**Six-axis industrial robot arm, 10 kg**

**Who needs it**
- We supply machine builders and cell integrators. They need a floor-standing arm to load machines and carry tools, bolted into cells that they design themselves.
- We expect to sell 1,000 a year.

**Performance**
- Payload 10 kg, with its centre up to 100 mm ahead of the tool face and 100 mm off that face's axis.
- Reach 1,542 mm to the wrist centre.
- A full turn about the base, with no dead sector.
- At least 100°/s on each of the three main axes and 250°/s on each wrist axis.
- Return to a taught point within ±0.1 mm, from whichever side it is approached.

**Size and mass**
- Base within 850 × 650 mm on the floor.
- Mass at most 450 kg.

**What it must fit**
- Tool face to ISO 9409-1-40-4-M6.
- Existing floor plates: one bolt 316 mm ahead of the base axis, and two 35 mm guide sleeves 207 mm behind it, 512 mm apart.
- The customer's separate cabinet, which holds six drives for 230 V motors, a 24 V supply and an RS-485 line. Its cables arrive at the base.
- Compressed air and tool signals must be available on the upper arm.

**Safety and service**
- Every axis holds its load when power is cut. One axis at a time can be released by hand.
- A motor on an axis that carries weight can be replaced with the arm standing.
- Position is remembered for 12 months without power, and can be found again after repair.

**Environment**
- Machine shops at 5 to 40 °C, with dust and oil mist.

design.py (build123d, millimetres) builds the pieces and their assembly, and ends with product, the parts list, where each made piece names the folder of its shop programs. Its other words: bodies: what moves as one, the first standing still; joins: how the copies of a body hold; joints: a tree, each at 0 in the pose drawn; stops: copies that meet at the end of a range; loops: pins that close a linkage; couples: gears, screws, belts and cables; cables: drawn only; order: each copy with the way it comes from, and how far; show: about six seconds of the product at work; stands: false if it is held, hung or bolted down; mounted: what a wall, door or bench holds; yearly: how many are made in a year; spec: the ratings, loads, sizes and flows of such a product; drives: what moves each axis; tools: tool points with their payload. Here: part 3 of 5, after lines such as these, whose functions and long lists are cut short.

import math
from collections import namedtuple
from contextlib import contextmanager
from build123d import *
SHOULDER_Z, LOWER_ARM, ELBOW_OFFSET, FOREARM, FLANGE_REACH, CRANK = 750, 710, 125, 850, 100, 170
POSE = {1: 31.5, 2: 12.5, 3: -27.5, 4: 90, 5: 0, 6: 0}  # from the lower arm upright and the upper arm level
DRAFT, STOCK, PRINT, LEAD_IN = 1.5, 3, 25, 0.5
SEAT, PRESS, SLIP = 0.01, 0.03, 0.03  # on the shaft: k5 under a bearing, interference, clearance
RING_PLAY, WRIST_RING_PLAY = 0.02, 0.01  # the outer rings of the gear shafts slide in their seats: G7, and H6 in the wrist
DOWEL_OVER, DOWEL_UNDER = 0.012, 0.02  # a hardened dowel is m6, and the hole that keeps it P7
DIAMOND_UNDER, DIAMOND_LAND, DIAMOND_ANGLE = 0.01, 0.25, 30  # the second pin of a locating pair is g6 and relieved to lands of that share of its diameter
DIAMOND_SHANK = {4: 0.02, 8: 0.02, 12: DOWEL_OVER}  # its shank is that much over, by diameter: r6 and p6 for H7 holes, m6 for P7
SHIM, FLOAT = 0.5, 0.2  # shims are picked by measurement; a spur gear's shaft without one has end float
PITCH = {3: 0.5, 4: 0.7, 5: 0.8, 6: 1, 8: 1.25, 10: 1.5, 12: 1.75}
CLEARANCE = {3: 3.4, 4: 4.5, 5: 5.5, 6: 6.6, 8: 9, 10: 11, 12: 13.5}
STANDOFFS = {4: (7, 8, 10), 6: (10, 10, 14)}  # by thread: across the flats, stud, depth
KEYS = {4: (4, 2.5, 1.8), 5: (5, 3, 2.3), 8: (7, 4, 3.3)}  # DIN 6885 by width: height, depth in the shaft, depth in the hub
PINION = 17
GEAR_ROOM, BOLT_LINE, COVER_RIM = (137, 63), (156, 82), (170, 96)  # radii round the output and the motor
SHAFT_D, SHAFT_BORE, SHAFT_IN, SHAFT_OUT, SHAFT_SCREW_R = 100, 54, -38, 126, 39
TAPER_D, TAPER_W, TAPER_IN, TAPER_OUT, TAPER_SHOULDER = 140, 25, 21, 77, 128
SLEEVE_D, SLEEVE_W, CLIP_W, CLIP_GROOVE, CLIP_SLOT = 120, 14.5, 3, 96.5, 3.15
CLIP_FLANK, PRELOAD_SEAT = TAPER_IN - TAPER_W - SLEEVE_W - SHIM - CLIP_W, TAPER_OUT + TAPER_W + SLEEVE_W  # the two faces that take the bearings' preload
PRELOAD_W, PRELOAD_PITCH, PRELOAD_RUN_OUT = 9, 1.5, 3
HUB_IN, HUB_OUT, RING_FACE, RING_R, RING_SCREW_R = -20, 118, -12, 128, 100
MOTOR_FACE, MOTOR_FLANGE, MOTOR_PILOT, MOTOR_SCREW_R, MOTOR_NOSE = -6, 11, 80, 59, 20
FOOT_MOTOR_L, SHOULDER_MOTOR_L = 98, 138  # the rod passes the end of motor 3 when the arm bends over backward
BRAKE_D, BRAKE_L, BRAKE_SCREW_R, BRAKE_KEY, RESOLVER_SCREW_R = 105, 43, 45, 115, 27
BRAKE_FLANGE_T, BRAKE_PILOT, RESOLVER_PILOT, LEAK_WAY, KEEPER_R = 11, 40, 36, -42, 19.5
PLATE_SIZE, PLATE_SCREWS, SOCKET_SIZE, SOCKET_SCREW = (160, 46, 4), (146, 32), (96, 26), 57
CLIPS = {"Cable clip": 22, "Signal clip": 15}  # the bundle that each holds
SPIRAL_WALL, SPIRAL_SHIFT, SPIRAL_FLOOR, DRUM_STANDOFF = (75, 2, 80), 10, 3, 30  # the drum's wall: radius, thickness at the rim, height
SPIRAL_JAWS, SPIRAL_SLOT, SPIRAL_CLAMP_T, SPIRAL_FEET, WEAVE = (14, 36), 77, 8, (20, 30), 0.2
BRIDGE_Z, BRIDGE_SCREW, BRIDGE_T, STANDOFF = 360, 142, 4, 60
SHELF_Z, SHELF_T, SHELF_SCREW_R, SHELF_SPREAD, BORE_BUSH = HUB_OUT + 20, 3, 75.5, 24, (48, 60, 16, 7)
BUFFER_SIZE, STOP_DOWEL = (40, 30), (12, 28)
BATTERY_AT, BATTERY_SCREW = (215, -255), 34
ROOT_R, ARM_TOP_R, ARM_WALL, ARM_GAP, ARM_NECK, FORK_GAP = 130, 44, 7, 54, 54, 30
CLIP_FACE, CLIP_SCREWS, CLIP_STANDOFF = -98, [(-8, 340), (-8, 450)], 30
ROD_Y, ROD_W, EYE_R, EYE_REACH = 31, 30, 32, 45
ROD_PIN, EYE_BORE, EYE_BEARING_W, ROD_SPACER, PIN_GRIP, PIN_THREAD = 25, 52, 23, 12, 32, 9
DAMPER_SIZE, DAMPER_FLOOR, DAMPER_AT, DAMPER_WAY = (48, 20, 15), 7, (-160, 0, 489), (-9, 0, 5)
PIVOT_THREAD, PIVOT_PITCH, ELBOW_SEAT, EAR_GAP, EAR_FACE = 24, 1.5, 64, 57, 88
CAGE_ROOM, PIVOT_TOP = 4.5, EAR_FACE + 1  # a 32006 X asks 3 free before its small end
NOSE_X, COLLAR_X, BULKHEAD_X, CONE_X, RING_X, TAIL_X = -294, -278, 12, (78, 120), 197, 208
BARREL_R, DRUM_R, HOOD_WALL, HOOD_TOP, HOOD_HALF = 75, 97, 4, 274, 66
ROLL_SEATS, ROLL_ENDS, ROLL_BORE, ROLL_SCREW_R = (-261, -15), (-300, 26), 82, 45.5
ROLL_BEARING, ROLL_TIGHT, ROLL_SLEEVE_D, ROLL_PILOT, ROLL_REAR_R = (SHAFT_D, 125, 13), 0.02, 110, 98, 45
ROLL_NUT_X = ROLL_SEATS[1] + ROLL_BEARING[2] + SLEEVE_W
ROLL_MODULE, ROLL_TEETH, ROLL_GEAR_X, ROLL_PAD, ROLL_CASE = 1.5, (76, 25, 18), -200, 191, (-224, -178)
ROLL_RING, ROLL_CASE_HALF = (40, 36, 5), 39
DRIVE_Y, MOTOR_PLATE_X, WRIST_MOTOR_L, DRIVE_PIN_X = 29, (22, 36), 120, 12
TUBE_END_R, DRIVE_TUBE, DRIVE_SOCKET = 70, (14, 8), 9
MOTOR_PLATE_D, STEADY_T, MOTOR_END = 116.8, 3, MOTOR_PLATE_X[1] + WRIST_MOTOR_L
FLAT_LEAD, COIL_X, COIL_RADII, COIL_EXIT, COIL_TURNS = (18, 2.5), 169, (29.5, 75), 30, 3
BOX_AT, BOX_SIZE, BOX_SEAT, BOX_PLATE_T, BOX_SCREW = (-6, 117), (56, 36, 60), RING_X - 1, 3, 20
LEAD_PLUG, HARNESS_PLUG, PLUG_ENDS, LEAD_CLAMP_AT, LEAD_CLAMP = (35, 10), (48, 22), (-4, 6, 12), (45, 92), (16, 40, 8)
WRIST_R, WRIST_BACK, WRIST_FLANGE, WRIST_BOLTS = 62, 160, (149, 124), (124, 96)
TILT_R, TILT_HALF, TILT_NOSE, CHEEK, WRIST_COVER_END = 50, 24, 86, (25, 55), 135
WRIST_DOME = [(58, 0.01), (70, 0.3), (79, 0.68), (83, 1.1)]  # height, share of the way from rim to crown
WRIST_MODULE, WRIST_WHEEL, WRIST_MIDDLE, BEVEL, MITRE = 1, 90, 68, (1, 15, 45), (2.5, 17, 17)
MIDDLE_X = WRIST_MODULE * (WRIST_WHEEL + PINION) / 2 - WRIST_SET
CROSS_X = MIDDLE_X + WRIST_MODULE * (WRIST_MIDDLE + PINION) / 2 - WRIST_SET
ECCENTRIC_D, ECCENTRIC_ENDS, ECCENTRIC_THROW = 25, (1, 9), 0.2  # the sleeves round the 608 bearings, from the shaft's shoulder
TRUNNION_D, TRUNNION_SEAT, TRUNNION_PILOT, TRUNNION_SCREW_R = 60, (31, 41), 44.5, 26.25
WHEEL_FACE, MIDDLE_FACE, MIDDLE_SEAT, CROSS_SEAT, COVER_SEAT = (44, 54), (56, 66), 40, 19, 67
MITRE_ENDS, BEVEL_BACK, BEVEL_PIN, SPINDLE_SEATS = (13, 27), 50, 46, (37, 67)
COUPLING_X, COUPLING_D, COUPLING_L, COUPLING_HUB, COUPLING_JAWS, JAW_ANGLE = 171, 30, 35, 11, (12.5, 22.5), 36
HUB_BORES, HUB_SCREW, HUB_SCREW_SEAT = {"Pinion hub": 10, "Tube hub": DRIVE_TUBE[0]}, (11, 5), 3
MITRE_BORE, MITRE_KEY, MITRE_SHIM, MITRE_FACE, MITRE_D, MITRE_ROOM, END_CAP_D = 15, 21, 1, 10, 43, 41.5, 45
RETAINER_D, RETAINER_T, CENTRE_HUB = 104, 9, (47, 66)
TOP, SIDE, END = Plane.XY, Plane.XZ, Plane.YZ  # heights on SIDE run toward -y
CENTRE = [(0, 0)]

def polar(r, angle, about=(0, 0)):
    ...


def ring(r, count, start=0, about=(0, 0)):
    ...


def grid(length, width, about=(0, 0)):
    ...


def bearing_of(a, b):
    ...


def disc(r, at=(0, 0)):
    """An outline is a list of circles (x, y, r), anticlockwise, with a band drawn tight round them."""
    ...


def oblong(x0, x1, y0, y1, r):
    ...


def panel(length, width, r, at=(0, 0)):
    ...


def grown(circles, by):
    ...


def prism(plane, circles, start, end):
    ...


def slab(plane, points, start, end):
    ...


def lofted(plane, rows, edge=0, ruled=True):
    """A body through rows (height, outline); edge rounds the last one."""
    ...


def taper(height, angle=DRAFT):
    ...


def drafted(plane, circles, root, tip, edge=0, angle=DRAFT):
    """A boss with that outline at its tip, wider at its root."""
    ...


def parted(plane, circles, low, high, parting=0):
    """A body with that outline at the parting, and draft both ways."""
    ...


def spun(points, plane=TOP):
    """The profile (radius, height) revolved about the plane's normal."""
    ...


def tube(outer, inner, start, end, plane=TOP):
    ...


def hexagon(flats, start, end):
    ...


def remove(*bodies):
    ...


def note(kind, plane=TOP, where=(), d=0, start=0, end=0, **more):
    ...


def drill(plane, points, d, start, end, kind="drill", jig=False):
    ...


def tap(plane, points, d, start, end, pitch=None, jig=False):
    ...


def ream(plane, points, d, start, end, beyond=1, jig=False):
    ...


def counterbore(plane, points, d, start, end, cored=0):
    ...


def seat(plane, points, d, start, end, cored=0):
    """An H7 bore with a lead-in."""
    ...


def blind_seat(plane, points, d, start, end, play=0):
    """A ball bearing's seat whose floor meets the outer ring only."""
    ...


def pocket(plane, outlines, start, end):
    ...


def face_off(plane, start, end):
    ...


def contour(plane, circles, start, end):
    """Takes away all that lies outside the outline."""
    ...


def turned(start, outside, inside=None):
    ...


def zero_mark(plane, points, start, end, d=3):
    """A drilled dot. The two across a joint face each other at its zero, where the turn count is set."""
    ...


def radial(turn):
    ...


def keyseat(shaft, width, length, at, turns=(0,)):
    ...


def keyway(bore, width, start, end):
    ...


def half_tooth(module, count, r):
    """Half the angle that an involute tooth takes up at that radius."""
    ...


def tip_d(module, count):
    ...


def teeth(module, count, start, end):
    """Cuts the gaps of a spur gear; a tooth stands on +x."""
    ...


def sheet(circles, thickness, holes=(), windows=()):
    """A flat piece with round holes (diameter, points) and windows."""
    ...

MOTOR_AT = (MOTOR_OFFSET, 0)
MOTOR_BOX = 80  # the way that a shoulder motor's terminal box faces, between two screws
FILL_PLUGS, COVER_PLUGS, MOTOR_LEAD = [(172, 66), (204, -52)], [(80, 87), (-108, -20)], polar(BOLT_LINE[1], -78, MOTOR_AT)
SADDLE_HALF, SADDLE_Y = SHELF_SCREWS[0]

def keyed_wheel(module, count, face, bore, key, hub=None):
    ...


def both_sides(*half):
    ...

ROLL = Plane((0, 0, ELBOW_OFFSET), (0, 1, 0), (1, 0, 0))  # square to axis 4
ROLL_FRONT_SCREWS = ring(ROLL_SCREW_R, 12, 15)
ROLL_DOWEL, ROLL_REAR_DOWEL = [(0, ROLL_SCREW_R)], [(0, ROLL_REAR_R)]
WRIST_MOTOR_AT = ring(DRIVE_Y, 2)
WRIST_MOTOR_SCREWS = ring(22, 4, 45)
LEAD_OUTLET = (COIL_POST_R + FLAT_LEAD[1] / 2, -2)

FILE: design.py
def make_drive_tube():
    """Pinned to the motor's shaft; a hub of the wrist's coupling is clamped on its other end."""
    (outer, bore), front, back = DRIVE_TUBE, COUPLING_X + COUPLING_L - COUPLING_HUB - FOREARM, DRIVE_PIN_X + 10
    with BuildPart() as piece:
        add(tube(outer, bore, front, back))
        ream(TOP, CENTRE, DRIVE_SOCKET, back, back - 22, jig=True)
        ream(END, [(0, DRIVE_PIN_X)], 3, outer / 2, -outer / 2 - 1, jig=True)
    return piece.part


STEADY_SCREWS = [ROLL_FRONT_SCREWS[k] for k in (0, 5, 6, 11)]


def make_steady_plate():
    """Guides both drive tubes at mid length, so that they don't whirl."""
    with BuildPart() as piece:
        sheet([(*at, 5.8) for at in STEADY_SCREWS], STEADY_T, [(CLEARANCE[5], STEADY_SCREWS), (DRIVE_TUBE[0] + 2, WRIST_MOTOR_AT)])
    return piece.part


TUBE_ENDS = WRIST_BACK - FOREARM, NOSE_X - 2


def tube_flat(side, wall):
    """What is taken off each side of the tube toward the narrower wrist."""
    corners = ((-6, WRIST_R), (66, WRIST_R), (146, BARREL_R), (-6, BARREL_R))
    return slab(SIDE, [(TUBE_ENDS[0] + x, side * (z - wall)) for x, z in corners], -90, 90)


def arm_tube_skin():
    front, back = TUBE_ENDS[0] - STOCK - 1, TUBE_ENDS[1] + STOCK + 1
    flange = panel(*WRIST_FLANGE, 24)
    with BuildPart() as body:
        add(spun([(0, front), (TUBE_END_R, front), (TUBE_END_R, front + 75), (BARREL_R, back - 45), (BARREL_R, back), (0, back)], END))
        lugs = both_sides((front - 9, WRIST_FLANGE[0] / 2, 3), (front + 36, WRIST_FLANGE[0] / 2, 20), (front + 70, 22, 3))
        add(prism(END, flange, front, front + 75) & parted(TOP, lugs, -70, 70))
        for s in (1, -1):
            remove(tube_flat(s, 0))
            add(drafted(TOP, disc(11, (back - 32, -34 * s)), s * 50, s * 73, 2, 8))
            add([drafted(TOP, panel(34, width, 3, (back - 34, y * s)), s * 50, s * top, angle=5) for y, width, top in ((-8, 16, 77), (34, 26, 72))])
        add([drafted(TOP, disc(7, (x, -20)), -55, -73, 1, 12) for x in (-400, -560)])
        add(parted(TOP, oblong(front, back, -120, 120, 5), -90, 90), mode=Mode.INTERSECT)
    return body.part

def arm_tube_core():
    front, back = TUBE_ENDS
    mouth = RETAINER_D / 2 - STOCK
    return spun([(0, front - 45), (mouth, front - 45), (mouth, front + 14), (WRIST_R - 7, front + 24), (WRIST_R - 7, front + 34), (TUBE_END_R - 6, front + 72), (BARREL_R - 6, back - 42),
                 (BARREL_R - 6, back - 20), (BARREL_R - 12, back - 14), (ROLL_BORE / 2 - 2, back - 14), (ROLL_BORE / 2 - 2, back + 45), (0, back + 45)], END) - [tube_flat(s, 6) for s in (1, -1)]


def make_arm_tube():
    front, back = TUBE_ENDS
    with BuildPart() as piece:
        add(arm_tube_skin())
        remove(arm_tube_core())
        face_off(END, front - STOCK - 1, front)
        seat(END, CENTRE, RETAINER_D, front, front + 22, cored=RETAINER_D - 8)
        drill(END, grid(*WRIST_BOLTS), CLEARANCE[8], front, front + 36)
        ream(END, [(WRIST_R + 2, 0)], 4, front, front + 7)
        face_off(END, back + STOCK + 1, back)
        counterbore(END, CENTRE, ROLL_BORE, back, back - 15, cored=ROLL_BORE - 6)
        seat(END, CENTRE, SHAFT_D + 0.05, back, ROLL_ENDS[0], cored=ROLL_BORE)
        drill(END, ROLL_FRONT_SCREWS, CLEARANCE[5], ROLL_ENDS[0], back - 16)
        ream(END, ROLL_DOWEL, 4, ROLL_ENDS[0], ROLL_ENDS[0] - 5.5)
        for s in (1, -1):
            pocket(TOP, [oblong(front + 24, front + 52, y * 53.5, y * 84, 3.5) for y in (1, -1)], s * (WRIST_R + 1), s * 40)
            tap(TOP, [(back - 32, -34 * s), (back - 34, 34 * s)], 5, s * 73, s * 66)
        zero_mark(TOP, [(back - 8, 0)], -BARREL_R, 2 - BARREL_R)
    return piece.part


# ---------------------------------------------------------------- wrist
WRIST_COVER_SCREWS = [polar(54.5, 140), polar(54.5, 220), (42, 50), (42, -50), (122, 40), (122, -40)]
WRIST_COVER_DOWELS = [(80, 50), (80, -50)]
RETAINER_SCREWS = grid(30, 70)
TRUNNION_SCREWS = [polar(TRUNNION_SCREW_R, a) for a in (62, 118, 242, 298)]
TRUNNION_DOWEL = [(0, TRUNNION_SCREW_R)]
WRIST_PLUG, WRIST_STUD = (104, -42), (131, 24)


def make_wrist_fork():
    (inner, outer), half = CHEEK, WRIST_FLANGE[0] / 2
    with BuildPart() as piece:
        add(slab(SIDE, grid(240, 130, (50, 0)), -half, half))
        for s in (1, -1):
            contour(SIDE, [(0, 0, WRIST_R), (WRIST_BACK - 1, 1 - WRIST_R, 1), (WRIST_BACK - 1, WRIST_R - 1, 1)], s * half, -s)
            pocket(SIDE, [oblong(-76, WRIST_COVER_END + 1, -76, 76, 11)], s * half, s * outer)
            pocket(SIDE, [[(0, 0, 48.5), (MIDDLE_X, 0, 14)]], s * outer, s * TRUNNION_SEAT[1])
            seat(SIDE, CENTRE, 78 + WRIST_RING_PLAY, s * TRUNNION_SEAT[1], s * (TRUNNION_SEAT[0] - SHIM))
            seat(SIDE, CENTRE, 72, s * (TRUNNION_SEAT[0] - SHIM), s * (inner - 1))
            seat(SIDE, [(MIDDLE_X, -s * ECCENTRIC_THROW)], ECCENTRIC_D, s * TRUNNION_SEAT[1], s * (MIDDLE_SEAT - ECCENTRIC_ENDS[1]))
            counterbore(SIDE, [(CROSS_X, 0)], 54, s * outer, s * CROSS_SEAT)
            seat(SIDE, [(CROSS_X, -s * ECCENTRIC_THROW)], ECCENTRIC_D, s * CROSS_SEAT, s * (CROSS_SEAT - ECCENTRIC_ENDS[1]))
            tap(SIDE, WRIST_COVER_SCREWS, 4, s * outer, s * (outer - 10))
            ream(SIDE, WRIST_COVER_DOWELS, 4, s * outer, s * (outer - 6))
        contour(END, panel(WRIST_FLANGE[0] + 0.2, WRIST_FLANGE[1] + 0.2, 24), WRIST_BACK, WRIST_COVER_END + 1)
        seat(END, WRIST_MOTOR_AT, 30, WRIST_BACK, WRIST_BACK - 14)
        drill(END, WRIST_MOTOR_AT, 22, WRIST_BACK - 14, CROSS_X + 22)
        tap(END, grid(*WRIST_BOLTS), 8, WRIST_BACK, WRIST_BACK - 18)
        tap(END, RETAINER_SCREWS, 4, WRIST_BACK, WRIST_BACK - 10)
        ream(END, [(WRIST_R + 2, 0)] + ring(42, 2, 90), 4, WRIST_BACK, WRIST_BACK - 6)
        for s in (1, -1):
            pocket(TOP, [oblong(-76, TILT_R + 13, -inner, inner, 8.5)], s * WRIST_R, -s)
            relief = Plane(Pos(TILT_R + 13, 0, s * 34) * Rot(90 - 90 * s, 0, 0) * Rot(0, -35, 0))
            pocket(relief, [oblong(-12, 62, -inner - 2, inner + 2, 12)], 44, 0)
            pocket(TOP, [oblong(WRIST_PLUG[0] - 14, WRIST_PLUG[0] + 24, s * (WRIST_PLUG[1] + 12), -s * (outer + 8), 6.5)], s * WRIST_R, s * (WRIST_R - 3))
            pocket(TOP, [oblong(WRIST_BACK - 9, WRIST_BACK + 14, -86, 86, 11), oblong(96, WRIST_BACK + 4, s * 46, s * 86, 11)], s * WRIST_R, s * (WRIST_R - 1))
            tap(TOP, [(WRIST_PLUG[0], s * WRIST_PLUG[1])], 12, s * (WRIST_R - 3), s * 19, 1.5)
            tap(TOP, [(WRIST_STUD[0], s * WRIST_STUD[1])], 6, s * WRIST_R, s * (WRIST_R - 14))
        zero_mark(TOP, [(0, inner + 4)], WRIST_R, WRIST_R - 1.5, 2)
    return piece.part


def wrist_cover_casting():
    rim = [(0, 0, WRIST_R), (WRIST_COVER_END - 26, 26 - WRIST_R, 26), (WRIST_COVER_END - 26, WRIST_R - 26, 26)]
    crown = [(22, 0, 36), (WRIST_COVER_END - 34, -18, 18), (WRIST_COVER_END - 34, 18, 18)]
    between = lambda share: [tuple(a + share * (b - a) for a, b in zip(*pair)) for pair in zip(rim, crown)]
    with BuildPart() as piece:
        add(lofted(TOP, [(CHEEK[1] - 2, rim), (WRIST_DOME[0][0], between(WRIST_DOME[0][1]))]))
        add(lofted(TOP, [(height, between(share)) for height, share in WRIST_DOME], ruled=False))
        remove(lofted(TOP, [(CHEEK[1] - 2, [(0, 0, 42), (MIDDLE_X + 26, 0, 40)]), (COVER_SEAT + 1, [(16, 0, 38), (MIDDLE_X + 26, 0, 38)])], 2))
    return piece.part


def make_wrist_cover():
    with BuildPart() as piece:
        add(wrist_cover_casting())
        face_off(TOP, CHEEK[1] - 2, CHEEK[1])
        seat(TOP, [(x, -ECCENTRIC_THROW) for x in (MIDDLE_X, CROSS_X)], ECCENTRIC_D, COVER_SEAT + 1, COVER_SEAT + ECCENTRIC_ENDS[1])
        blind_seat(TOP, CENTRE, 26, COVER_SEAT + 1, COVER_SEAT + 8 + FLOAT, WRIST_RING_PLAY)
        ream(TOP, WRIST_COVER_DOWELS, 4, CHEEK[1], CHEEK[1] + 6.5)
        drill(TOP, WRIST_COVER_SCREWS, CLEARANCE[4], CHEEK[1], CHEEK[1] + 5)
        counterbore(TOP, WRIST_COVER_SCREWS, 8, CHEEK[1] + 24, CHEEK[1] + 4)
        counterbore(TOP, CENTRE, 40, WRIST_DOME[-1][0] + 0.5, WRIST_DOME[-1][0] - 1.5)
    return piece.part


def make_eccentric_sleeve():
    """Carries a 608 on its outer ring. Both sleeves of a shaft are turned alike by their notches to the measured mesh, the middle shaft's first.
    The shims on their lips take out the end float and set the bevel wheel. That leaves 2 arcmin of play in axis 5 and 4 in axis 6."""
    mouth, floor = ECCENTRIC_ENDS
    with BuildPart() as piece:
        turned(mouth, [(ECCENTRIC_D + SEAT, floor)], [(18, floor)])
        seat(TOP, [(ECCENTRIC_THROW, 0)], 22 + WRIST_RING_PLAY, mouth, 7 + SHIM, cored=18)
        pocket(TOP, [[(s * ECCENTRIC_D / 2, 0, 2) for s in (-1, 1)]], mouth, mouth + 1.5)
    return piece.part


def make_wrist_retainer():
    """Holds the bearings and seals of both bevel pinions, and centres the wrist in the arm tube."""
    with BuildPart() as piece:
        turned(0, [(RETAINER_D - 0.2, RETAINER_T)])
        seat(TOP, WRIST_MOTOR_AT, 22, RETAINER_T, -1)
        drill(TOP, RETAINER_SCREWS, CLEARANCE[4], RETAINER_T, -1)
        ream(TOP, ring(42, 2, 90), 4, RETAINER_T, -0.5)
    return piece.part


def make_tilt_body():
    with BuildPart() as piece:
        add(slab(SIDE, grid(150, 110, (-18, 0)), -TILT_HALF, TILT_HALF))
        contour(SIDE, [(0, 0, TILT_R), (1 - TILT_NOSE, TILT_HALF - 1, 1), (1 - TILT_NOSE, 1 - TILT_HALF, 1)], TILT_HALF, -TILT_HALF)
        for s in (1, -1):
            seat(SIDE, CENTRE, TRUNNION_PILOT, s * TILT_HALF, -s)
            tap(SIDE, TRUNNION_SCREWS, 4, s * TILT_HALF, s * (TILT_HALF - 10))
            ream(SIDE, [(x, s * z) for x, z in TRUNNION_DOWEL], 4, s * TILT_HALF, s * (TILT_HALF - 6))
        contour(END, disc(TILT_HALF - 0.2), -TILT_NOSE, 14 - TILT_NOSE)
        seat(END, CENTRE, 37, -TILT_NOSE, -SPINDLE_SEATS[1])
        counterbore(END, CENTRE, 33, -SPINDLE_SEATS[1], 1 - SPINDLE_SEATS[0])
        pocket(END, [panel(80, 52, 11)], TILT_R, TILT_R - 6)
        seat(END, CENTRE, END_CAP_D, TILT_R - 6, -MITRE_ENDS[1])
        seat(END, CENTRE, 37, -MITRE_ENDS[1], -SPINDLE_SEATS[0])
        for s in (1, -1):
            pocket(TOP, [oblong(-66, -30, -16, 16, 5)], s * TILT_R, s * 29)
        counterbore(TOP, [(-10, 0)], 19, TILT_R, TILT_R - 5)
        tap(TOP, [(-10, 0)], 12, TILT_R - 5, 14, 1.5)
        zero_mark(TOP, [(0, TILT_HALF - 4)], TILT_R, TILT_R - 1.5, 2)
        zero_mark(TOP, [(4 - TILT_NOSE, 0)], TILT_HALF, TILT_HALF - 1.5, 2)
    return piece.part


def trunnion_holes(top, head):
    counterbore(TOP, TRUNNION_SCREWS, 7.5, top, head)
    drill(TOP, TRUNNION_SCREWS, CLEARANCE[4], TILT_HALF, head + 1)
    ream(TOP, TRUNNION_DOWEL, 4, TILT_HALF, TILT_HALF + 7)


TRUNNION = [(TRUNNION_PILOT - SLIP, TILT_HALF), (TRUNNION_D + SEAT, TRUNNION_SEAT[1])]


def make_tilt_wheel():
    with BuildPart() as piece:
        turned(TILT_HALF - 2, TRUNNION + [(65, WHEEL_FACE[0]), (tip_d(WRIST_MODULE, WRIST_WHEEL), WHEEL_FACE[1])], [(MITRE_ROOM, MITRE_ENDS[1]), (34, WHEEL_FACE[1])])
        trunnion_holes(WHEEL_FACE[1], TILT_HALF + 22)
        teeth(WRIST_MODULE, WRIST_WHEEL, *WHEEL_FACE)
    return piece.part


def make_trunnion():
    top = WHEEL_FACE[0] - 1
    with BuildPart() as piece:
        turned(TILT_HALF - 2, TRUNNION + [(65, top)], [(MITRE_ROOM, MITRE_ENDS[1]), (32 - SEAT, TRUNNION_SEAT[1]), (28, top)])
        trunnion_holes(top, TRUNNION_SEAT[1] + 0.5)
    return piece.part


def make_centre_shaft():
    """Runs in the trunnion and in the wrist cover. Both gears are pressed on 0.02 tight, which alone carries 40 N m, and keyed."""
    with BuildPart() as piece:
        turned(MITRE_ENDS[0], [(MITRE_BORE + SEAT, TRUNNION_SEAT[1]), (19, CENTRE_HUB[0]), (MITRE_BORE + 2 * SEAT, COVER_SEAT), (10 + SEAT, COVER_SEAT + 7)])
        keyseat(MITRE_BORE, 5, 12, MITRE_KEY, (0, 180))
        keyseat(MITRE_BORE, 5, 16, sum(CENTRE_HUB) / 2)
    return piece.part


def make_centre_wheel():
    with BuildPart() as piece:
        turned(WHEEL_FACE[0], [(tip_d(WRIST_MODULE, WRIST_WHEEL), WHEEL_FACE[1]), (26, CENTRE_HUB[1])], [(TRUNNION_D + 4, CENTRE_HUB[0]), (MITRE_BORE, CENTRE_HUB[1])])
        keyway(MITRE_BORE, 5, *CENTRE_HUB)
        teeth(WRIST_MODULE, WRIST_WHEEL, *WHEEL_FACE)
    return piece.part


def make_middle_wheel():
    return keyed_wheel(WRIST_MODULE, WRIST_MIDDLE, MIDDLE_FACE, 11, 4)


def make_middle_pinion():
    with BuildPart() as piece:
        turned(MIDDLE_SEAT - 6, [(8 + SEAT / 2, MIDDLE_SEAT), (11, WHEEL_FACE[0] - 1), (tip_d(WRIST_MODULE, PINION), MIDDLE_FACE[0]), (11 + 0.02, COVER_SEAT), (8 + SEAT / 2, COVER_SEAT + 6)])
        keyseat(11, 4, 8, sum(MIDDLE_FACE) / 2)
        teeth(WRIST_MODULE, PINION, WHEEL_FACE[0] - 1, MIDDLE_FACE[0])
    return piece.part


def make_cross_shaft():
    low, high = MIDDLE_FACE[0] - 1, MIDDLE_FACE[1]
    with BuildPart() as piece:
        turned(CROSS_SEAT - 6, [(8 + SEAT / 2, CROSS_SEAT), (10 + SEAT, BEVEL_BACK), (13, low), (tip_d(WRIST_MODULE, PINION), high), (11, COVER_SEAT), (8 + SEAT / 2, COVER_SEAT + 6)])
        ream(END, [(0, BEVEL_PIN)], 3, 6, -6, jig=True)
        teeth(WRIST_MODULE, PINION, low, high)
    return piece.part


def make_tool_flange():
    """Its face is ISO 9409-1-40-4-M6. A lock nut clamps gear, shim, both inner rings and their spacer solid against its shoulder."""
    face, nut = FLANGE_REACH, MITRE_ENDS[0]
    with BuildPart() as piece:
        turned(nut - 5, [(12, nut + 1.7), (MITRE_BORE + SEAT, MITRE_ENDS[1] + 0.3), (20 + SEAT, SPINDLE_SEATS[1] + 9), (25, TILT_NOSE + 1.5), (55, face - 6), (50, face)])
        note("thread", d=12, start=nut - 5, end=nut + 0.2, pitch=1)
        seat(TOP, CENTRE, 25, face, face - 4)
        drill(TOP, CENTRE, 5, face, face - 10)
        tap(TOP, ring(20, 4, 45), 6, face, TILT_NOSE - 1)
        ream(TOP, [(-20, 0)], 6, face, face - 7)
        keyseat(MITRE_BORE, 5, 12, MITRE_KEY, (0, 180))
        zero_mark(SIDE, [(0, face - 9)], -27.5, -26, 2)
    return piece.part


def make_spindle_spacer():
    """Ground to the measured distance between the tilt body's shoulders, so that the matched bearings keep their own light preload."""
    with BuildPart() as piece:
        turned(SPINDLE_SEATS[0], [(26, SPINDLE_SEATS[1])], [(20.2, SPINDLE_SEATS[1])])
    return piece.part


# ---------------------------------------------------------------- bought parts
def shank(d, length):
    return [(0, -length), (d / 2 - 0.4, -length), (d / 2, 0.4 - length), (d / 2, 0)]


def make_cap_screw(d, length):
    head, key = {3: (5.5, 2.5), 4: (7, 3), 5: (8.5, 4), 6: (10, 5), 8: (13, 6), 10: (16, 8), 12: (18, 10)}[d]
    with BuildPart() as piece:
        add(spun(shank(d, length) + [(head / 2, 0), (head / 2, 0.9 * d), (head / 2 - 0.09 * d, d), (0, d)]))
        remove(hexagon(key, 0.45 * d, d))
    return piece.part


def make_button_screw(d, length):
    head, key = {4: (7.6, 2.5), 5: (9.5, 3), 6: (10.5, 4)}[d]
    with BuildPart() as piece:
        add(spun(shank(d, length) + [(head / 2, 0), (head / 2, 0.08 * d), (0.45 * head, 0.22 * d), (0.25 * head, 0.55 * d), (0, 0.55 * d)]))
        remove(hexagon(key, 0.25 * d, d))
    return piece.part


def make_bolt(d, length):
    flats, height = {8: (13, 5.3), 10: (16, 6.4)}[d]
    with BuildPart() as piece:
        add([spun(shank(d, length) + [(0, 0)]), hexagon(flats, 0, height)])
    return piece.part


def make_nut():
    with BuildPart() as piece:
        add(hexagon(16, 0, 8.4))
        Hole(5)
    return piece.part


def make_pin(d, length):
    return spun([(0, 0), (0.4 * d, 0), (d / 2, 0.1 * d), (d / 2, length - 0.1 * d), (0.4 * d, length), (0, length)])


def make_dowel(d, length):
    return make_pin(d + DOWEL_OVER, length)


def make_diamond_pin(d, length):
    """A round shank, an undercut, and a head that is relieved to two lands, which lie on y."""
    waist = DIAMOND_LAND * d / 2 + taper(d / 2, DIAMOND_ANGLE)
    tip = taper(waist, 90 - DIAMOND_ANGLE)
    with BuildPart() as piece:
        add(make_pin(d + DIAMOND_SHANK[d], length))
        remove(tube(d + 1, 0.9 * d, 0.45 * length, 0.55 * length), tube(d + 1, d - DIAMOND_UNDER, length / 2, length))
        remove(prism(TOP, disc(d), length / 2, length) - slab(TOP, [(waist, 0), (0, tip), (-waist, 0), (0, -tip)], length / 2, length))
    return piece.part


def make_key(width, length):
    with BuildPart() as piece:
        with BuildSketch(END):
            SlotOverall(length, width, rotation=90)
        extrude(amount=KEYS[width][0])
    return piece.part


def make_lock_nut(d, outer, face, height):
    with BuildPart() as piece:
        add(spun([(d / 2, 0), (face / 2, 0), (outer / 2, 1.7), (outer / 2, height), (d / 2, height)]))
        with PolarLocations(outer / 2, 4):
            Box(4, 4, 2 * height, mode=Mode.SUBTRACT)
    return piece.part


def make_circlip(groove, outer, thickness):
    with BuildPart() as piece:
        add(tube(outer, groove, 0, thickness))
        remove(slab(TOP, grid(outer, groove / 10, (outer / 2, 0)), 0, thickness))
    return piece.part


def make_oil_plug():
    with BuildPart() as piece:
        add(spun(shank(12, 9) + [(8.5, 0), (8.5, 3), (0, 3)]))
        remove(hexagon(6, -4, 3))
    return piece.part


def make_standoff(d, length):
    flats, stud, depth = STANDOFFS[d]
    with BuildPart() as piece:
        add([spun(shank(d, stud) + [(0, 0)]), hexagon(flats, 0, length)])
        remove(tube(d, 0, length - depth, length))
    return piece.part


def make_tapping_screw():
    with BuildPart() as piece:
        add(spun([(0, -13), (0.4, -13), (2.1, -9.6), (2.1, 0), (4, 0), (4, 1.8), (2.6, 3.4), (0, 3.4)]))
        remove(hexagon(3, 1.2, 3.4))
    return piece.part


def clip_loop(piece):
    """The middle of a clip's bundle, beside its screw and over its seat."""
    return CLIPS[piece] / 2 + 9, CLIPS[piece] / 2 + 2.5


def make_cable_clip(name):
    loop = clip_loop(name)
    with BuildPart() as piece:
        add([prism(TOP, oblong(-7.5, 7.5, -8, loop[0] + 2, 2), 0, 2), tube(CLIPS[name] + 4, CLIPS[name], -7.5, 7.5, Plane((0, *loop), (0, 1, 0), (1, 0, 0)))])
        Hole(CLEARANCE[6] / 2)
    return piece.part


# The cables through axis 1: diameter and place in the grommet
LANES = {"motors 4 to 6": (10, (0, 0)), "earth": (3.5, (4, 9)),
         **{name: (d, at) for (name, d), at in zip((("motor 3", 10), ("air", 6), ("tool signals", 7), ("serial line", 6), ("motor 2", 10),
                                                    ("resolver 1", 5), ("brake rails", 6), ("brake 1", 4)), ring(17, 8))}}
# The cables up the arm: diameter, place along the saddle clamp, angle in the clips and place across the drum
ARM_LANES = {"resolvers 4 to 6": (8, -17, -2, -19), "brakes 4 to 6": (5, -10, 303, -27), "earth": (3.5, -5, 270, -45),
             "motors 4 to 6": (10, 2.5, 93, 0), "air": (6, 11, 233, -38), "tool signals": (7, 18, 177, -10)}


def spiral_depth(lane):
    """How far a cable's middle lies under the seat of a spiral clamp. The ten are woven into a band that stands on edge, the thickest lowest."""
    band = sorted(LANES, key=LANES.get, reverse=True)
    return SPIRAL_SLOT - sum(LANES[name][0] + WEAVE for name in band[:band.index(lane)]) - LANES[lane][0] / 2


def make_saddle_clamp():
    with BuildPart() as piece:
        add([prism(TOP, panel(2 * SADDLE_HALF + 12, 14, 3), 0, 3), prism(TOP, panel(50, 14, 1), 0, 11.5)])
        remove(*[prism(SIDE, [(x, z, d / 2) for z in (-d, d / 2)], -8, 8) for d, x, *_ in ARM_LANES.values()])
        with GridLocations(2 * SADDLE_HALF, 0, 2, 1):
            Hole(CLEARANCE[4] / 2)
    return piece.part


def make_bore_bush():
    bore, flange, length, collar = BORE_BUSH
    with BuildPart() as piece:
        add([tube(SHAFT_BORE + 0.1, bore, -length, 0), tube(flange, bore, 0, collar)])
        fillet(piece.edges().group_by(Axis.Z)[-1].sort_by(SortBy.RADIUS)[0], 5)
    return piece.part


def make_lead_tie():
    width, length = FLAT_LEAD[1] + 2.3, FLAT_LEAD[0] + 1
    with BuildPart() as piece:
        add([prism(SIDE, panel(width + 2, length + 2, 1.2), -1.25, 1.25), prism(SIDE, panel(4, 4.5, 0.5, (width / 2 + 2.5, 0)), -2.2, 2.2)])
        remove(slab(SIDE, grid(width, length), -3, 3))
    return piece.part


def make_grommet():
    neck = SHAFT_BORE / 2
    with BuildPart() as piece:
        add(spun([(0, -5), (neck - 1, -5), (neck + 1.5, 0), (neck, 0), (neck, BRIDGE_T), (neck + 4, BRIDGE_T), (neck + 3, BRIDGE_T + 4), (0, BRIDGE_T + 4)]))
        remove(*[prism(TOP, disc(d / 2 + 0.1, at), -5, BRIDGE_T + 4) for d, at in LANES.values()])
    return piece.part


def fitting_side(d, width, inward):
    """A bearing ring's bore or outside, with its broken edges."""
    return [(d / 2 + inward * 0.4, width), (d / 2, width - 0.4), (d / 2, 0.4), (d / 2 + inward * 0.4, 0)]


def race(d, outer, width, play=0.0):
    """The line between a ball bearing's outer ring and its inner ring with the balls."""
    middle, ball = (d + outer) / 4, min((outer - d) / 8, width / 3)
    land = middle - 0.6 * ball if not play else middle + 0.5 * ball
    return [(land, 0), (land, width / 2 - ball - play), (middle + ball + play, width / 2 - ball - play), (middle + ball + play, width / 2 + ball + play), (land, width / 2 + ball + play), (land, width)]


def make_ball_inner(d, outer, width):
    return spun(race(d, outer, width) + fitting_side(d, width, 1))


def make_ball_outer(d, outer, width):
    return spun(race(d, outer, width, 0.03) + fitting_side(outer, width, -1))


def make_taper_inner(d, outer, width):
    step = (outer - d) / 2
    return spun([(d / 2 + 0.25 * step, 0), (d / 2 + 0.25 * step, 0.1 * width), (d / 2 + 0.64 * step - 0.03, 0.1 * width), (d / 2 + 0.88 * step - 0.03, 0.7 * width),
                 (d / 2 + 0.5 * step, 0.85 * width), (d / 2 + 0.5 * step, width), *fitting_side(d, width, 1)])


def make_taper_outer(d, outer, width):
    step = (outer - d) / 2
    return spun([(d / 2 + 0.6 * step, 0), (d / 2 + 0.9 * step, 0.75 * width), *fitting_side(outer, 0.75 * width, -1)])


def make_seal(d, outer, width):
    section = [(0.3, 0), (1, 0), (1, 1), (0.75, 1), (0.75, 0.28), (0.35, 0.28), (0.35, 0.9), (0, 0.72)]
    return spun([(d / 2 + r * (outer - d) / 2, z * width) for r, z in section])


def make_o_ring(bore, cord):
    with BuildPart() as piece:
        Torus((bore + cord) / 2, cord / 2)
    return piece.part


def make_snap_bush(bore, hole, wall):
    """Its flange lies on top of the wall, and its barb under z = 0."""
    r, top = hole / 2, wall + 1.2
    mouth = [(bore / 2 + 1, top), (bore / 2, top - 1)] if bore else [(0, top)]
    return spun([(bore / 2, -2), (r - 0.3, -2), (r + 0.5, 0), (r, 0), (r, wall), (r + 2, wall), (r + 2, top), *mouth])


def make_earth_lug():
    with BuildPart() as piece:
        add([prism(TOP, [(0, 0, 6), (-14, 0, 2)], 0, 1), tube(5, 0, -18, -9, Plane((0, 0, 2.8), (0, 1, 0), (1, 0, 0)))])
        Hole(3.2)
    return piece.part


def make_keypad():
    with BuildPart() as piece:
        add(prism(TOP, [(*at, 13) for at in ring(42, 2)], 0, 1.2))
        with GridLocations(16, 0, 6, 1):
            add(tube(10, 0, 1.2, 1.8))
    return piece.part


def make_end_cap():
    r = END_CAP_D / 2
    return spun([(0, 0), (r, 0), (r, -7), (r - 2, -7), (r - 2, -2), (0, -2)])


def make_buffer():
    d, height = BUFFER_SIZE
    return spun(shank(8, 14) + [(d / 2, 0), (d / 2, height), (0, height)])


def make_elbow_damper():
    length, width, height = DAMPER_SIZE
    with BuildPart() as piece:
        add(lofted(TOP, [(0, panel(length, width, 3)), (height, panel(length, width, 3))], 2))
        remove(tube(CLEARANCE[6], 0, 0, height), tube(12, 0, DAMPER_FLOOR, height))
    return piece.part


def make_headless_screw(d, length, key):
    with BuildPart() as piece:
        add(spun(shank(d, length) + [(0, 0)]))
        remove(hexagon(key, -0.4 * d, 0))
    return piece.part


def make_motor_plug():
    with BuildPart() as piece:
        add(spun([(0, -13), (9, -13), (9, -21), (11.5, -21), (11.5, -10), (9.5, -9), (9.5, -2), (7, 4), (0, 4)]))
        add(hexagon(20, -7, -2))
    return piece.part


def motor_shell(length):
    """Flange, pilot and bore of a main motor, whose body lies toward -z."""
    add([tube(132, 0, -MOTOR_FLANGE, 0), tube(MOTOR_PILOT - 0.05, 0, 0, 6)])
    remove(tube(96, 0, 14 - length, -14), tube(22.06, 0, 5 - length, 6))
    for at in ring(MOTOR_SCREW_R, 4, MOTOR_BOX - 45):
        remove(prism(TOP, disc(CLEARANCE[6] / 2, at), -MOTOR_FLANGE, 0))


# Where the cable leaves each main motor's socket
GLANDS = {"Foot": Rot(0, 0, bearing_of(MOTOR_AT, MOTOR_LEAD)) * Pos(BOLT_LINE[1], 0, -26), "Shoulder": Rot(0, 0, MOTOR_BOX) * Pos(80, -70, -78) * Rot(90, 0, 0)}


def make_foot_motor():
    with BuildPart() as piece:
        add(lofted(TOP, [(-5, disc(52)), (-FOOT_MOTOR_L, disc(52))], 12))
        add([GLANDS["Foot"] * prism(TOP, oblong(-42, 12, -13, 13, 6), -22, -42), GLANDS["Foot"] * tube(18, 0, -28, -13)])
        motor_shell(FOOT_MOTOR_L)
    return piece.part


def make_shoulder_motor():
    fins = [point for k in range(8) for point in ((66, -14 - 12 * k), (76, -18 - 12 * k), (76, -21 - 12 * k), (66, -25 - 12 * k))]
    with BuildPart() as piece:
        add(spun([(0, -MOTOR_FLANGE), (66, -MOTOR_FLANGE), *fins, (0, fins[-1][1])]))
        remove(*[prism(TOP, [(*polar(MOTOR_SCREW_R, a), 6.5), (*polar(90, a), 6.5)], -MOTOR_FLANGE, -120) for a in range(MOTOR_BOX - 45, 360, 90)])
        add(lofted(TOP, [(-100, disc(53)), (-SHOULDER_MOTOR_L, disc(53))], 10))
        add(lofted(radial(MOTOR_BOX), [(50, panel(96, 56, 6, (0, -78))), (92, panel(90, 50, 3, (0, -78)))], 2))
        add(GLANDS["Shoulder"] * tube(18, 0, -28, -13))
        motor_shell(SHOULDER_MOTOR_L)
    return piece.part


def make_stator(length):
    return tube(96, 58, 18 - length, -18)


def make_rotor(length):
    nose = MOTOR_NOSE - MOTOR_FACE
    with BuildPart() as piece:
        add([tube(22, 0, 6 - length, nose), tube(30, 0, 14.03 - length, -14.03), tube(56.5, 0, 24 - length, -24)])
        remove(tube(12, 0, -MOTOR_FACE - 1, nose))
        keyway(12, 4, -MOTOR_FACE - 1, nose)
    return piece.part


def make_brake():
    with BuildPart() as piece:
        add(tube(BRAKE_D, 25, 6.2, BRAKE_L))
        remove(tube(RESOLVER_PILOT, 0, BRAKE_L - 3, BRAKE_L))
        for at in ring(BRAKE_SCREW_R, 3):
            add(prism(TOP, disc(5, at), 0, 7))
            remove(prism(TOP, disc(CLEARANCE[5] / 2, at), 0, BRAKE_L))
        remove(*[prism(TOP, disc(1.5, at), BRAKE_L - 8, BRAKE_L) for at in ring(RESOLVER_SCREW_R, 2, 90)])
    return piece.part


def make_brake_disc():
    with BuildPart() as piece:
        add([tube(77, 11.03, 0.1, 6.1), tube(24, 11.03, 0.1, 18)])
        keyway(11, 4, 0, 18)
    return piece.part


def make_resolver():
    with BuildPart() as piece:
        add([tube(62, 27, 0, 3), tube(46, 27, 0, 22), tube(RESOLVER_PILOT - 2 * SEAT, 27, -2.5, 0)])
        with PolarLocations(RESOLVER_SCREW_R, 2, 90):
            Hole(CLEARANCE[3] / 2)
    return piece.part


def small_motor_bore(length):
    remove(tube(32, 0, 30 - length, -10), tube(10.06, 0, 20 - length, 4))


def make_roll_motor():
    with BuildPart() as piece:
        add([prism(TOP, panel(58, 58, 4), -8, 0), tube(58, 0, -62, 0), tube(56, 0, -182, 0), tube(ROLL_RING[1] - SEAT, 0, 0, 4), tube(14, 0, -192, -180)])
        with GridLocations(48, 48, 2, 2):
            Hole(CLEARANCE[4] / 2)
        small_motor_bore(182)
    return piece.part


def make_roll_motor_shaft():
    reach = ROLL_CASE[1] - ROLL_GEAR_X
    with BuildPart() as piece:
        add([tube(10, 0, -160, 5), tube(11 + PRESS, 0, 5, reach + 9), tube(31, 0, -151.97, -10.03)])
        keyseat(11, 4, 12, reach)
    return piece.part


def make_wrist_motor():
    with BuildPart() as piece:
        add([tube(56, 0, -WRIST_MOTOR_L, 0), tube(29.95, 0, 0, 3), prism(TOP, panel(6, 20, 2, (LEAD_OUTLET[0] - DRIVE_Y, -LEAD_OUTLET[1])), -WRIST_MOTOR_L - 2, -WRIST_MOTOR_L)])
        remove(*[prism(TOP, disc(2, at), -9, 0) for at in WRIST_MOTOR_SCREWS])
        small_motor_bore(WRIST_MOTOR_L)
    return piece.part


def make_wrist_rotor():
    pin = MOTOR_PLATE_X[1] - DRIVE_PIN_X
    with BuildPart() as piece:
        add([tube(10, 0, 22 - WRIST_MOTOR_L, 4), tube(DRIVE_SOCKET - SLIP, 0, 4, pin + 10), tube(31, 0, 30.03 - WRIST_MOTOR_L, -10.03)])
        remove(prism(END, disc(1.5, (0, pin)), -6, 6))
    return piece.part


def bevel_gear(module, count, mate, face):
    """A straight bevel gear with its apex at the origin and its back toward +z; a tooth stands on +x."""
    r, height = module * count / 2, module * mate / 2
    cone = math.hypot(r, height)
    sin, cos, toe = r / cone, height / cone, 1 - face / cone
    heel = lambda rise, scale=1: ((r + rise * module * cos) * scale, (height - rise * module * sin) * scale)
    flank = [(*heel(rise), 180 / count - half_tooth(module, count / cos, r / cos + rise * module) / cos) for rise in (-1.25, -0.5, 0, 0.5, 1.05)]
    gap = [polar(q / z, 180 / count + side * half) for side in (1, -1) for q, z, half in flank[::side]]
    gap.insert(len(flank), polar(heel(1.6)[0] / heel(1.6)[1], 180 / count))
    sections = [[Vector(x * z, y * z, z) for x, y in gap] for z in (heel(1.5, toe)[1] - 0.5, heel(-2)[1] + 0.5)]
    walls = [(sections[0][k - 1], sections[0][k], sections[1][k], sections[1][k - 1]) for k in range(len(gap))]
    cutter = Solid(Shell([Face(Wire.make_polygon(points)) for points in walls + sections])).fix()
    with BuildPart() as gear:
        add(spun([(0, heel(-2.2, toe)[1]), heel(-2.2, toe), heel(1, toe), heel(1), heel(-3.5), (0, heel(-3.5)[1])]))
        with PolarLocations(0, count):
            remove(cutter)
    return gear.part


def make_bevel_wheel():
    with BuildPart() as piece:
        add([bevel_gear(BEVEL[0], BEVEL[2], BEVEL[1], 7), tube(20, 0, 9, BEVEL_BACK - DRIVE_Y)])
        remove(tube(10, 0, 0, 30), prism(END, disc(1.5, (0, BEVEL_PIN - DRIVE_Y)), -11, 11))
    return piece.part


def make_bevel_pinion():
    with BuildPart() as piece:
        add([bevel_gear(*BEVEL, 7), tube(12.4, 0, 23, WRIST_BACK - 14 - SHIM - CROSS_X), tube(10 + SEAT, 0, 30, COUPLING_X + COUPLING_HUB - CROSS_X)])
    return piece.part


def sector(r, first, last, start, end):
    return slab(TOP, [(0, 0), polar(r, first), polar(r, last)], start, end)


def jaws(turn, start, end):
    return [tube(COUPLING_D, 12, start, end) & sector(COUPLING_D, a - JAW_ANGLE / 2, a + JAW_ANGLE / 2, start, end) for a in range(turn, 360, 120)]

def make_coupling_hub(name):
    with BuildPart() as piece:
        add([tube(COUPLING_D, HUB_BORES[name], 0, COUPLING_HUB), *jaws(60, COUPLING_HUB, COUPLING_JAWS[1])])
        remove(slab(TOP, grid(COUPLING_D, 1, (COUPLING_D / 2, 0)), 0, COUPLING_HUB))
        for d, start in ((3, -COUPLING_D), (CLEARANCE[3], 0), (6, HUB_SCREW_SEAT)):
            remove(prism(SIDE, disc(d / 2, HUB_SCREW), start, COUPLING_D))
    return piece.part


def make_coupling_spider():
    with BuildPart() as piece:
        add(tube(COUPLING_D - 0.5, 8, *COUPLING_JAWS))
        remove(*jaws(0, *COUPLING_JAWS), *jaws(60, *COUPLING_JAWS))
    return piece.part


def make_mitre_gear():
    """At axis 6's peak of 30 N m and a load factor of 1.5 its teeth have 370 MPa at the root and 1,330 on the flank."""
    with BuildPart() as piece:
        add([bevel_gear(*MITRE, MITRE_FACE), tube(23, 0, *MITRE_ENDS)])
        add(tube(MITRE_D, MITRE_BORE - SEAT, *MITRE_ENDS), mode=Mode.INTERSECT)
        remove(slab(TOP, grid(MITRE_BORE + 2 * KEYS[5][2], 5), 0, 30))
    return piece.part


def make_connector():
    with BuildPart() as piece:
        add([prism(TOP, panel(2 * SOCKET_SCREW + 12, 32, 5), 0, 3), prism(TOP, panel(*SOCKET_SIZE, 3), -24, 0), drafted(TOP, panel(100, 30, 3), 3, 8, 1.5)])
        with GridLocations(2 * SOCKET_SCREW, 0, 2, 1):
            Hole(CLEARANCE[4] / 2)
    return piece.part


def make_user_socket():
    with BuildPart() as piece:
        add([prism(TOP, panel(25, 25, 2), 3, 6), prism(TOP, panel(19.8, 19.8, 2), -10, 3)])
        add(slab(SIDE, [(-10.5, 0), (10.5, 0), (9.5, -6), (-9.5, -6)], -4, 4))
        remove(tube(14, 0, -4, 6))
    return piece.part


def plug_nose(size, play=0.0):
    """What enters the socket, with a latch's barb on each end."""
    length, width = (side + play for side in size)
    barbs = [(length / 2, 0), (length / 2 + 0.6, 3.5 + play / 2)]
    return prism(TOP, panel(length, width, 1), *PLUG_ENDS[:2]) + slab(SIDE, barbs + [(-x, z) for x, z in barbs[::-1]], -2 - play, 2 + play)


def make_plug(size):
    with BuildPart() as piece:
        add([plug_nose(size), prism(TOP, grown(panel(*size, 1), 2), *PLUG_ENDS[1:])])
    return piece.part


# The connection box's sockets: motors 5 and 6 on its side, 18 apart, motor 4 in front and the harness below
BOX_SOCKETS = {**{axis: Plane((BOX_SIZE[0] / 2, y, COIL_X - BOX_SEAT + BOX_PLATE_T), (0, 0, 1), (1, 0, 0)) for axis, y in ((5, -9), (6, 9))},
               4: Plane((-BOX_AT[0], -9, -BOX_SIZE[2]), (1, 0, 0), (0, 0, -1)), "harness": Plane((0, -BOX_SIZE[1] / 2, -13), (1, 0, 0), (0, -1, 0))}


def make_connection_box():
    with BuildPart() as piece:
        add(prism(TOP, panel(*BOX_SIZE[:2], 1.5), -BOX_SIZE[2], 0))
        for name, face in BOX_SOCKETS.items():
            size = HARNESS_PLUG if name == "harness" else LEAD_PLUG
            add(prism(face, grown(panel(*size, 1), 1.7), 0, PLUG_ENDS[1]))
            remove(face.location * plug_nose(size, 0.2))
        remove(*[prism(TOP, disc(2, at), -9, 0) for at in ring(BOX_SCREW, 2)])
    return piece.part


def make_battery():
    with BuildPart() as piece:
        add([prism(TOP, panel(2 * BATTERY_SCREW + 10, 20, 3), 0, 1.6), drafted(TOP, panel(56, 30, 5), 0, 18, 3)])
        with GridLocations(2 * BATTERY_SCREW, 0, 2, 1):
            Hole(CLEARANCE[3] / 2)
    return piece.part


# ---------------------------------------------------------------- the list of pieces
WHITE = "#f1efe8 paint"
IRON, CAST_ALLOY, ALLOY, GEAR_STEEL, STEEL = "cast iron", "aluminium A356", "aluminium 6061-T6", "case-hardening steel 16MnCr5", "steel C45"
PIECES = {}


def made(material, finish, *names):
    PIECES.update({name: {"folder": name.lower().replace(" ", "_"), "material": material, "finish": finish} for name in names})


def bought(name, sold_as, material=STEEL, finish="bright steel", **more):
    PIECES[name] = {"bought": sold_as, "material": material, "finish": finish, **more}
    return name


def thread(male, d, start, end, at=(0, 0), pitch=None):
    return {"male": male, "d": d, "pitch": pitch or PITCH[d], "from": [*at, start], "to": [*at, end]}


made(IRON, WHITE, "Foot", "Foot cover", "Plinth", "Gear case", "Gear cover")
made("ductile iron", WHITE, "Crank")
made(CAST_ALLOY, WHITE, "Lower arm", "Arm housing", "Arm tube", "Wrist cover")
made(ALLOY, WHITE, "Zero bracket", "Elbow cap", "Wrist fork", "Tilt body", "Rear plate", "Harness guard")
made(ALLOY, "aluminium", "Roll gear case", "Motor plate", "Wrist retainer")
made("acetal (POM)", "white plastic", "Coil drum", "Coil liner", "Harness shelf", "Lead clamp", "Spiral drum", "Spiral clamp")
made(GEAR_STEEL, "ground steel", "Output wheel", "Seal sleeve", "Roll sleeve", "Third pinion", "Second pinion", "Motor pinion", "First wheel", "Second wheel",
     "Roll idler", "Roll pinion", "Centre wheel", "Middle wheel", "Middle pinion", "Cross shaft")
made("alloy steel 42CrMo4", "bright steel", "Tube shaft", "Tilt wheel", "Trunnion", "Centre shaft", "Elbow pivot", "Rod pin", "Tail pin")
made("alloy steel 42CrMo4", WHITE, "Tool flange", "Stop pin")
made(STEEL, WHITE, "Bearing support", "Eccentric cup")
made(STEEL, "blackened steel", "Preload nut", "Brake flange")
made(STEEL, "ground steel", "Spindle spacer", "Eccentric sleeve", "Eccentric ring")
made("steel DC01", "bright steel", "Case shim")
made("structural steel S355", WHITE, "Rod tube", "Rod eye", "Stop block", "Lifting lug")
made("structural steel S355", "blackened steel", "Drive tube")
made("mild steel S235", WHITE, "Connector plate", "Clamp plate", "Harness bridge", "Plinth deck", "Steady plate", "Bottom plate", "Box plate")
made("ABS", WHITE, "Shoulder cover", "Hood")
made("rubber NBR", "black rubber", "Boot", "Rim band")
made("FR4", "green plastic", "Brake board", "Measurement board")
PIECES["Elbow pivot"]["threads"] = [thread(True, PIVOT_THREAD, FORK_GAP + 1, ARM_NECK - 9.5, pitch=PIVOT_PITCH), thread(True, 30, ELBOW_SEAT + 15, PIVOT_TOP, pitch=1.5)]
PIECES["Output wheel"]["threads"] = [thread(True, SHAFT_D, PRELOAD_SEAT - 0.5, SHAFT_OUT, pitch=PRELOAD_PITCH)]
PIECES["Tube shaft"]["threads"] = [thread(True, SHAFT_D, ROLL_NUT_X - 0.5, ROLL_NUT_X + PRELOAD_W, pitch=PRELOAD_PITCH)]
PIECES["Preload nut"]["threads"] = [thread(False, SHAFT_D, 0, PRELOAD_W, pitch=PRELOAD_PITCH)]
PIECES["Lower arm"]["threads"] = [{"male": False, "d": PIVOT_THREAD, "pitch": PIVOT_PITCH, "from": [0, s * (ARM_NECK - 8), LOWER_ARM], "to": [0, s * FORK_GAP, LOWER_ARM]} for s in (1, -1)]

for place, rating, grams in (("Foot", "750 W, 2.4 N m, 3.2 A", (1300, 1900, 1100)), ("Shoulder", "1500 W, 4.8 N m, 6 A", (2600, 3200, 1800))):
    motor = f"brushless AC servomotor 230 V, {rating}, 3000 rpm, sealed hollow shaft 12 with keyway, with thermistor and keyed socket"
    socket = {"male": True, "d": 18, "pitch": 1, **{end: list((GLANDS[place] * Pos(0, 0, z)).position) for end, z in (("from", -22), ("to", -13))}}
    bought(f"{place} motor", motor, CAST_ALLOY, WHITE, grams=grams[0], threads=[socket])
    bought(f"{place} stator", motor, "copper", "copper", grams=grams[1])
    bought(f"{place} rotor", motor, grams=grams[2])
ROLL_MOTOR = "brushless AC servomotor 230 V, 300 W, 0.64 N m, 1.6 A, 4500 rpm, with 24 V brake, resolver and planetary gearbox 15:1 with 3 arcmin of play"
WRIST_MOTOR = "brushless AC servomotor 230 V, 300 W, 0.64 N m, 1.6 A, 4500 rpm, with 24 V brake, resolver and flat flexing lead"
BRAKE, RESOLVER = "spring-applied brake size 08, 8 N m, 24 V, 25 W, bore 11, with encoder pilot, lead and keyed plug", "brushless resolver size 18, to 7 V, ratio 0.5, bore 11, with lead and keyed plug"
bought("Roll motor", ROLL_MOTOR, ALLOY, "black paint", grams=1400)
bought("Roll motor shaft", ROLL_MOTOR, grams=600)
bought("Wrist motor", WRIST_MOTOR, ALLOY, "black paint", grams=900, threads=[thread(False, 4, 0, -9, at) for at in WRIST_MOTOR_SCREWS])
bought("Wrist rotor", WRIST_MOTOR, grams=450)
bought("Brake", BRAKE, finish="zinc steel", grams=820, threads=[thread(False, 3, BRAKE_L, BRAKE_L - 8, at) for at in ring(RESOLVER_SCREW_R, 2, 90)])
bought("Brake disc", BRAKE, finish="blackened steel", grams=80)
bought("Resolver", RESOLVER, grams=130)
bought("Resolver rotor", RESOLVER, finish="copper", grams=50)
bought("Bevel wheel", "hardened and lapped bevel gear, module 1, 45 teeth, bore 10", GEAR_STEEL)
bought("Bevel pinion", "hardened and lapped bevel pinion shaft, module 1, 15 teeth", GEAR_STEEL)
bought("Mitre gear", "hardened and lapped mitre gear, module 2.5, 17 teeth, face 10, ground bore 15 with two keyways", GEAR_STEEL)
COUPLING = "of a backlash-free plug-in jaw coupling size 14, 30 x 35, 12.5 N m"
for name, bore in HUB_BORES.items():
    tapped = {"male": False, "d": 3, "pitch": PITCH[3], "from": [HUB_SCREW[0], 0.5, HUB_SCREW[1]], "to": [HUB_SCREW[0], 8, HUB_SCREW[1]]}
    bought(name, f"slit clamping hub, bore {bore}, {COUPLING}", ALLOY, "aluminium", threads=[tapped])
bought("Coupling spider", f"preloaded spider, 98 Shore A, {COUPLING}", "TPU", "red plastic")
bought("Rim nut", "ISO4032 M10", finish="zinc steel")
bought("Rod nut", "self-locking bearing nut KM5, M25x1.5", finish=WHITE, threads=[thread(False, ROD_PIN, 0, 7, pitch=1.5)])
bought("Spindle nut", "self-locking bearing nut KM1, M12x1", threads=[thread(False, 12, 0, 4, pitch=1)])
bought("Elbow nut", "self-locking bearing nut KM6, M30x1.5", threads=[thread(False, 30, 0, 7, pitch=1.5)])
bought("Eye circlip", "bore circlip DIN 472 52 x 2, groove 55 x 2.15", "spring steel", "blackened steel")
bought("Long spacer", "spacer ring 25 x 33 x 12")
bought("Drum sleeve", "steel spacer sleeve 6.3 x 8 x 3.5, compression limiter for M6", finish="zinc steel")
bought("Rim washer", "ISO7089 M10", finish=WHITE)
bought("Set screw", "ISO4026 M4x10", finish="blackened steel")
bought("Drain plug", "taper screw plug DIN 906 M12x1.5, hexagon socket 6", finish=WHITE, threads=[thread(True, 12, 0, -8, pitch=1.5)])
bought("Motor plug", "keyed circular plug with coupling nut M18x1, 5 poles and earth, 630 V 14 A", ALLOY, WHITE, grams=30, threads=[thread(False, 18, -21, -13, pitch=1)])
bought("Cup ring", "O-ring 57 x 2.5, NBR", "rubber NBR", "black rubber")
bought("Elbow damper", "polyurethane stop pad 48 x 20 x 15, 90 Shore A, with a steel sleeve for M6", "TPU", WHITE)
bought("End washer", "large washer 4.3 x 15 x 1.5")
bought("Oil plug", "screw plug M12x1.5 x 9 with bonded seal, hexagon socket 6", finish=WHITE, threads=[thread(True, 12, 0, -9, pitch=1.5)])
for name, d, length in (("Standoff", 6, STANDOFF), ("Drum standoff", 6, DRUM_STANDOFF), ("Clip standoff", 6, CLIP_STANDOFF), ("Shelf standoff", 4, SHELF_Z - HUB_OUT)):
    ends = [thread(True, d, 0, -STANDOFFS[d][1]), thread(False, d, length, length - STANDOFFS[d][2])]
    bought(name, f"hexagon standoff M{d} x {length}, male and female", finish="zinc steel", threads=ends)
for name, bundle in CLIPS.items():
    bought(name, f"lined harness loop clamp for a bundle of {bundle}, fixing hole 6.6", finish="zinc steel")
bought("Saddle clamp", "strain relief saddle clamp for six cables in a row, with rubber insert", "PA6", "black plastic")
bought("Bore bush", "push-in cable protection bush with rounded mouth, hole 54, bore 48", "PA6", "black plastic")
bought("Lead tie", "cable tie 2.5 x 100", "PA6", "black plastic")
PIECES["Tapping screw"] = {"bought": "TAPPING 4.2x13", "finish": WHITE}
bought("Grommet", "slit cable grommet for ten cables, hole 54, NBR", "rubber NBR", "black rubber")
bought("O ring", "O-ring 100 x 2.5, NBR", "rubber NBR", "black rubber")
bought("Motor ring", "O-ring 80 x 2, NBR", "rubber NBR", "black rubber")
bought("Case grommet", "slit ring grommet, hole 46, wall 8, bore 40, NBR", "rubber NBR", WHITE)
bought("Lead bush", "cable bush 9 x 12 x 15, NBR", "rubber NBR", "black rubber")
bought("Blanking plug", "blanking plug, hole 20, wall 3, TPE", "TPE", WHITE)
bought("Steady bush", "clip-in plain bearing for a 14 shaft, hole 16, wall 3", "acetal (POM)", "grey plastic")
bought("Earth lug", "crimped ring terminal M6, 2.5 mm2, toothed", "copper", "zinc steel")
bought("Keypad", "self-adhesive membrane keypad, six keys, 30 V 50 mA, with lead and keyed plug", "PC", WHITE, grams=6)
bought("Preload shim", "shim ring DIN 988 100 x 120 x 0.5")
bought("Tilt shim", "bearing shim 72.5 x 77.8 x 0.5")
bought("Sleeve shim", "bearing shim 18 x 21.8 x 0.5")
bought("Pinion shim", "shim ring DIN 988 10 x 16 x 0.5")
bought("End cap", "sealing end cap 45 x 7, NBR", "rubber NBR", "black rubber")
bought("Buffer", "polyurethane stop buffer 40 x 30, 90 Shore A, stud M8 x 14", "TPU", WHITE, threads=[thread(True, 8, 0, -14)])
bought("Power connector", "keyed rectangular panel connector, 24 poles and earth, 500 V 16 A, with cap", ALLOY, WHITE, grams=220)
bought("Signal connector", "keyed rectangular panel connector, 42 poles and air coupling, 60 V 5 A, with cap", ALLOY, WHITE, grams=220)
bought("User socket", "keyed snap-in panel socket 20 x 20 for tool signals or air, side entry", "PA6", "black plastic", grams=12)
bought("Connection box", "connection box with a keyed socket for the harness and three of 16 poles at 4.2 pitch for the motors, 600 V 9 A", "PA6-GF30", "grey plastic", grams=160,
       threads=[thread(False, 4, 0, -9, at) for at in ring(BOX_SCREW, 2)])
bought("Lead plug", "keyed latching plug, 16 poles in two rows at 4.2 pitch, 600 V 9 A", "PA6", "white plastic", grams=10)
bought("Harness plug", "keyed latching modular plug, 12 poles 600 V 9 A and 42 poles 60 V 3 A", "PA6", "white plastic", grams=30)
bought("Battery", "lithium primary battery pack 7.2 V 2.4 Ah with protection, lead and keyed plug", "ABS", "blue plastic", grams=55)

BEARINGS = {"608": (8, 22, 7), "6000": (10, 26, 8), "6001": (12, 28, 8), "6004": (20, 42, 12), "6205": (25, 52, 15), "3002": (15, 32, 13), "3200": (10, 30, 14), "71904": (20, 37, 9),
            "61812": (60, 78, 10), "71820": ROLL_BEARING, "61824": (120, 150, 16), "32006": (30, 55, 17), "32920": (SHAFT_D, TAPER_D, TAPER_W), "2205": (ROD_PIN, EYE_BORE, EYE_BEARING_W)}
SPECIAL_BEARINGS = {"2205": "sealed and greased spherical roller bearing BS2-2205-2RS", "61824": "sealed and greased deep groove ball bearing 61824-2RS",
                    "71904": "angular contact ball bearing 71904, matched for light preload", "71820": "angular contact ball bearing 71820 C, 15 degrees"}
CIRCLIPS = {12: (11.5, 15, 1), 100: (CLIP_GROOVE, 113, CLIP_W), 120: (116, 130, 4)}

# ---------------------------------------------------------------- places, bodies and order of assembly
PLACES, BODIES, JOINS, JOINTS, COUPLES, DRIVES, STEPS = {}, {"foot": []}, [], [], [], [], [[]]
UP, DOWN, FLIP = (0, 0, 1), (0, 0, -1), Rot(180, 0, 0)
OUTWARD = {-1: Rot(90, 0, 0), 1: Rot(-90, 0, 0)}  # z toward -y and toward +y
BACKWARD = END.location

FLOOR = Location()
STAND = Rot(0, 0, POSE[1])
SHOULDER = STAND * Pos(0, 0, SHOULDER_Z)
LOWER = SHOULDER * Rot(0, POSE[2], 0)
CRANKED = LOWER * Rot(0, POSE[3], 0)
ROD = CRANKED * Pos(CRANK, ROD_Y, 0) * Rot(0, -POSE[3], 0)
UPPER = LOWER * Pos(0, 0, LOWER_ARM) * Rot(0, POSE[3], 0)
DRUM = UPPER * ROLL.location
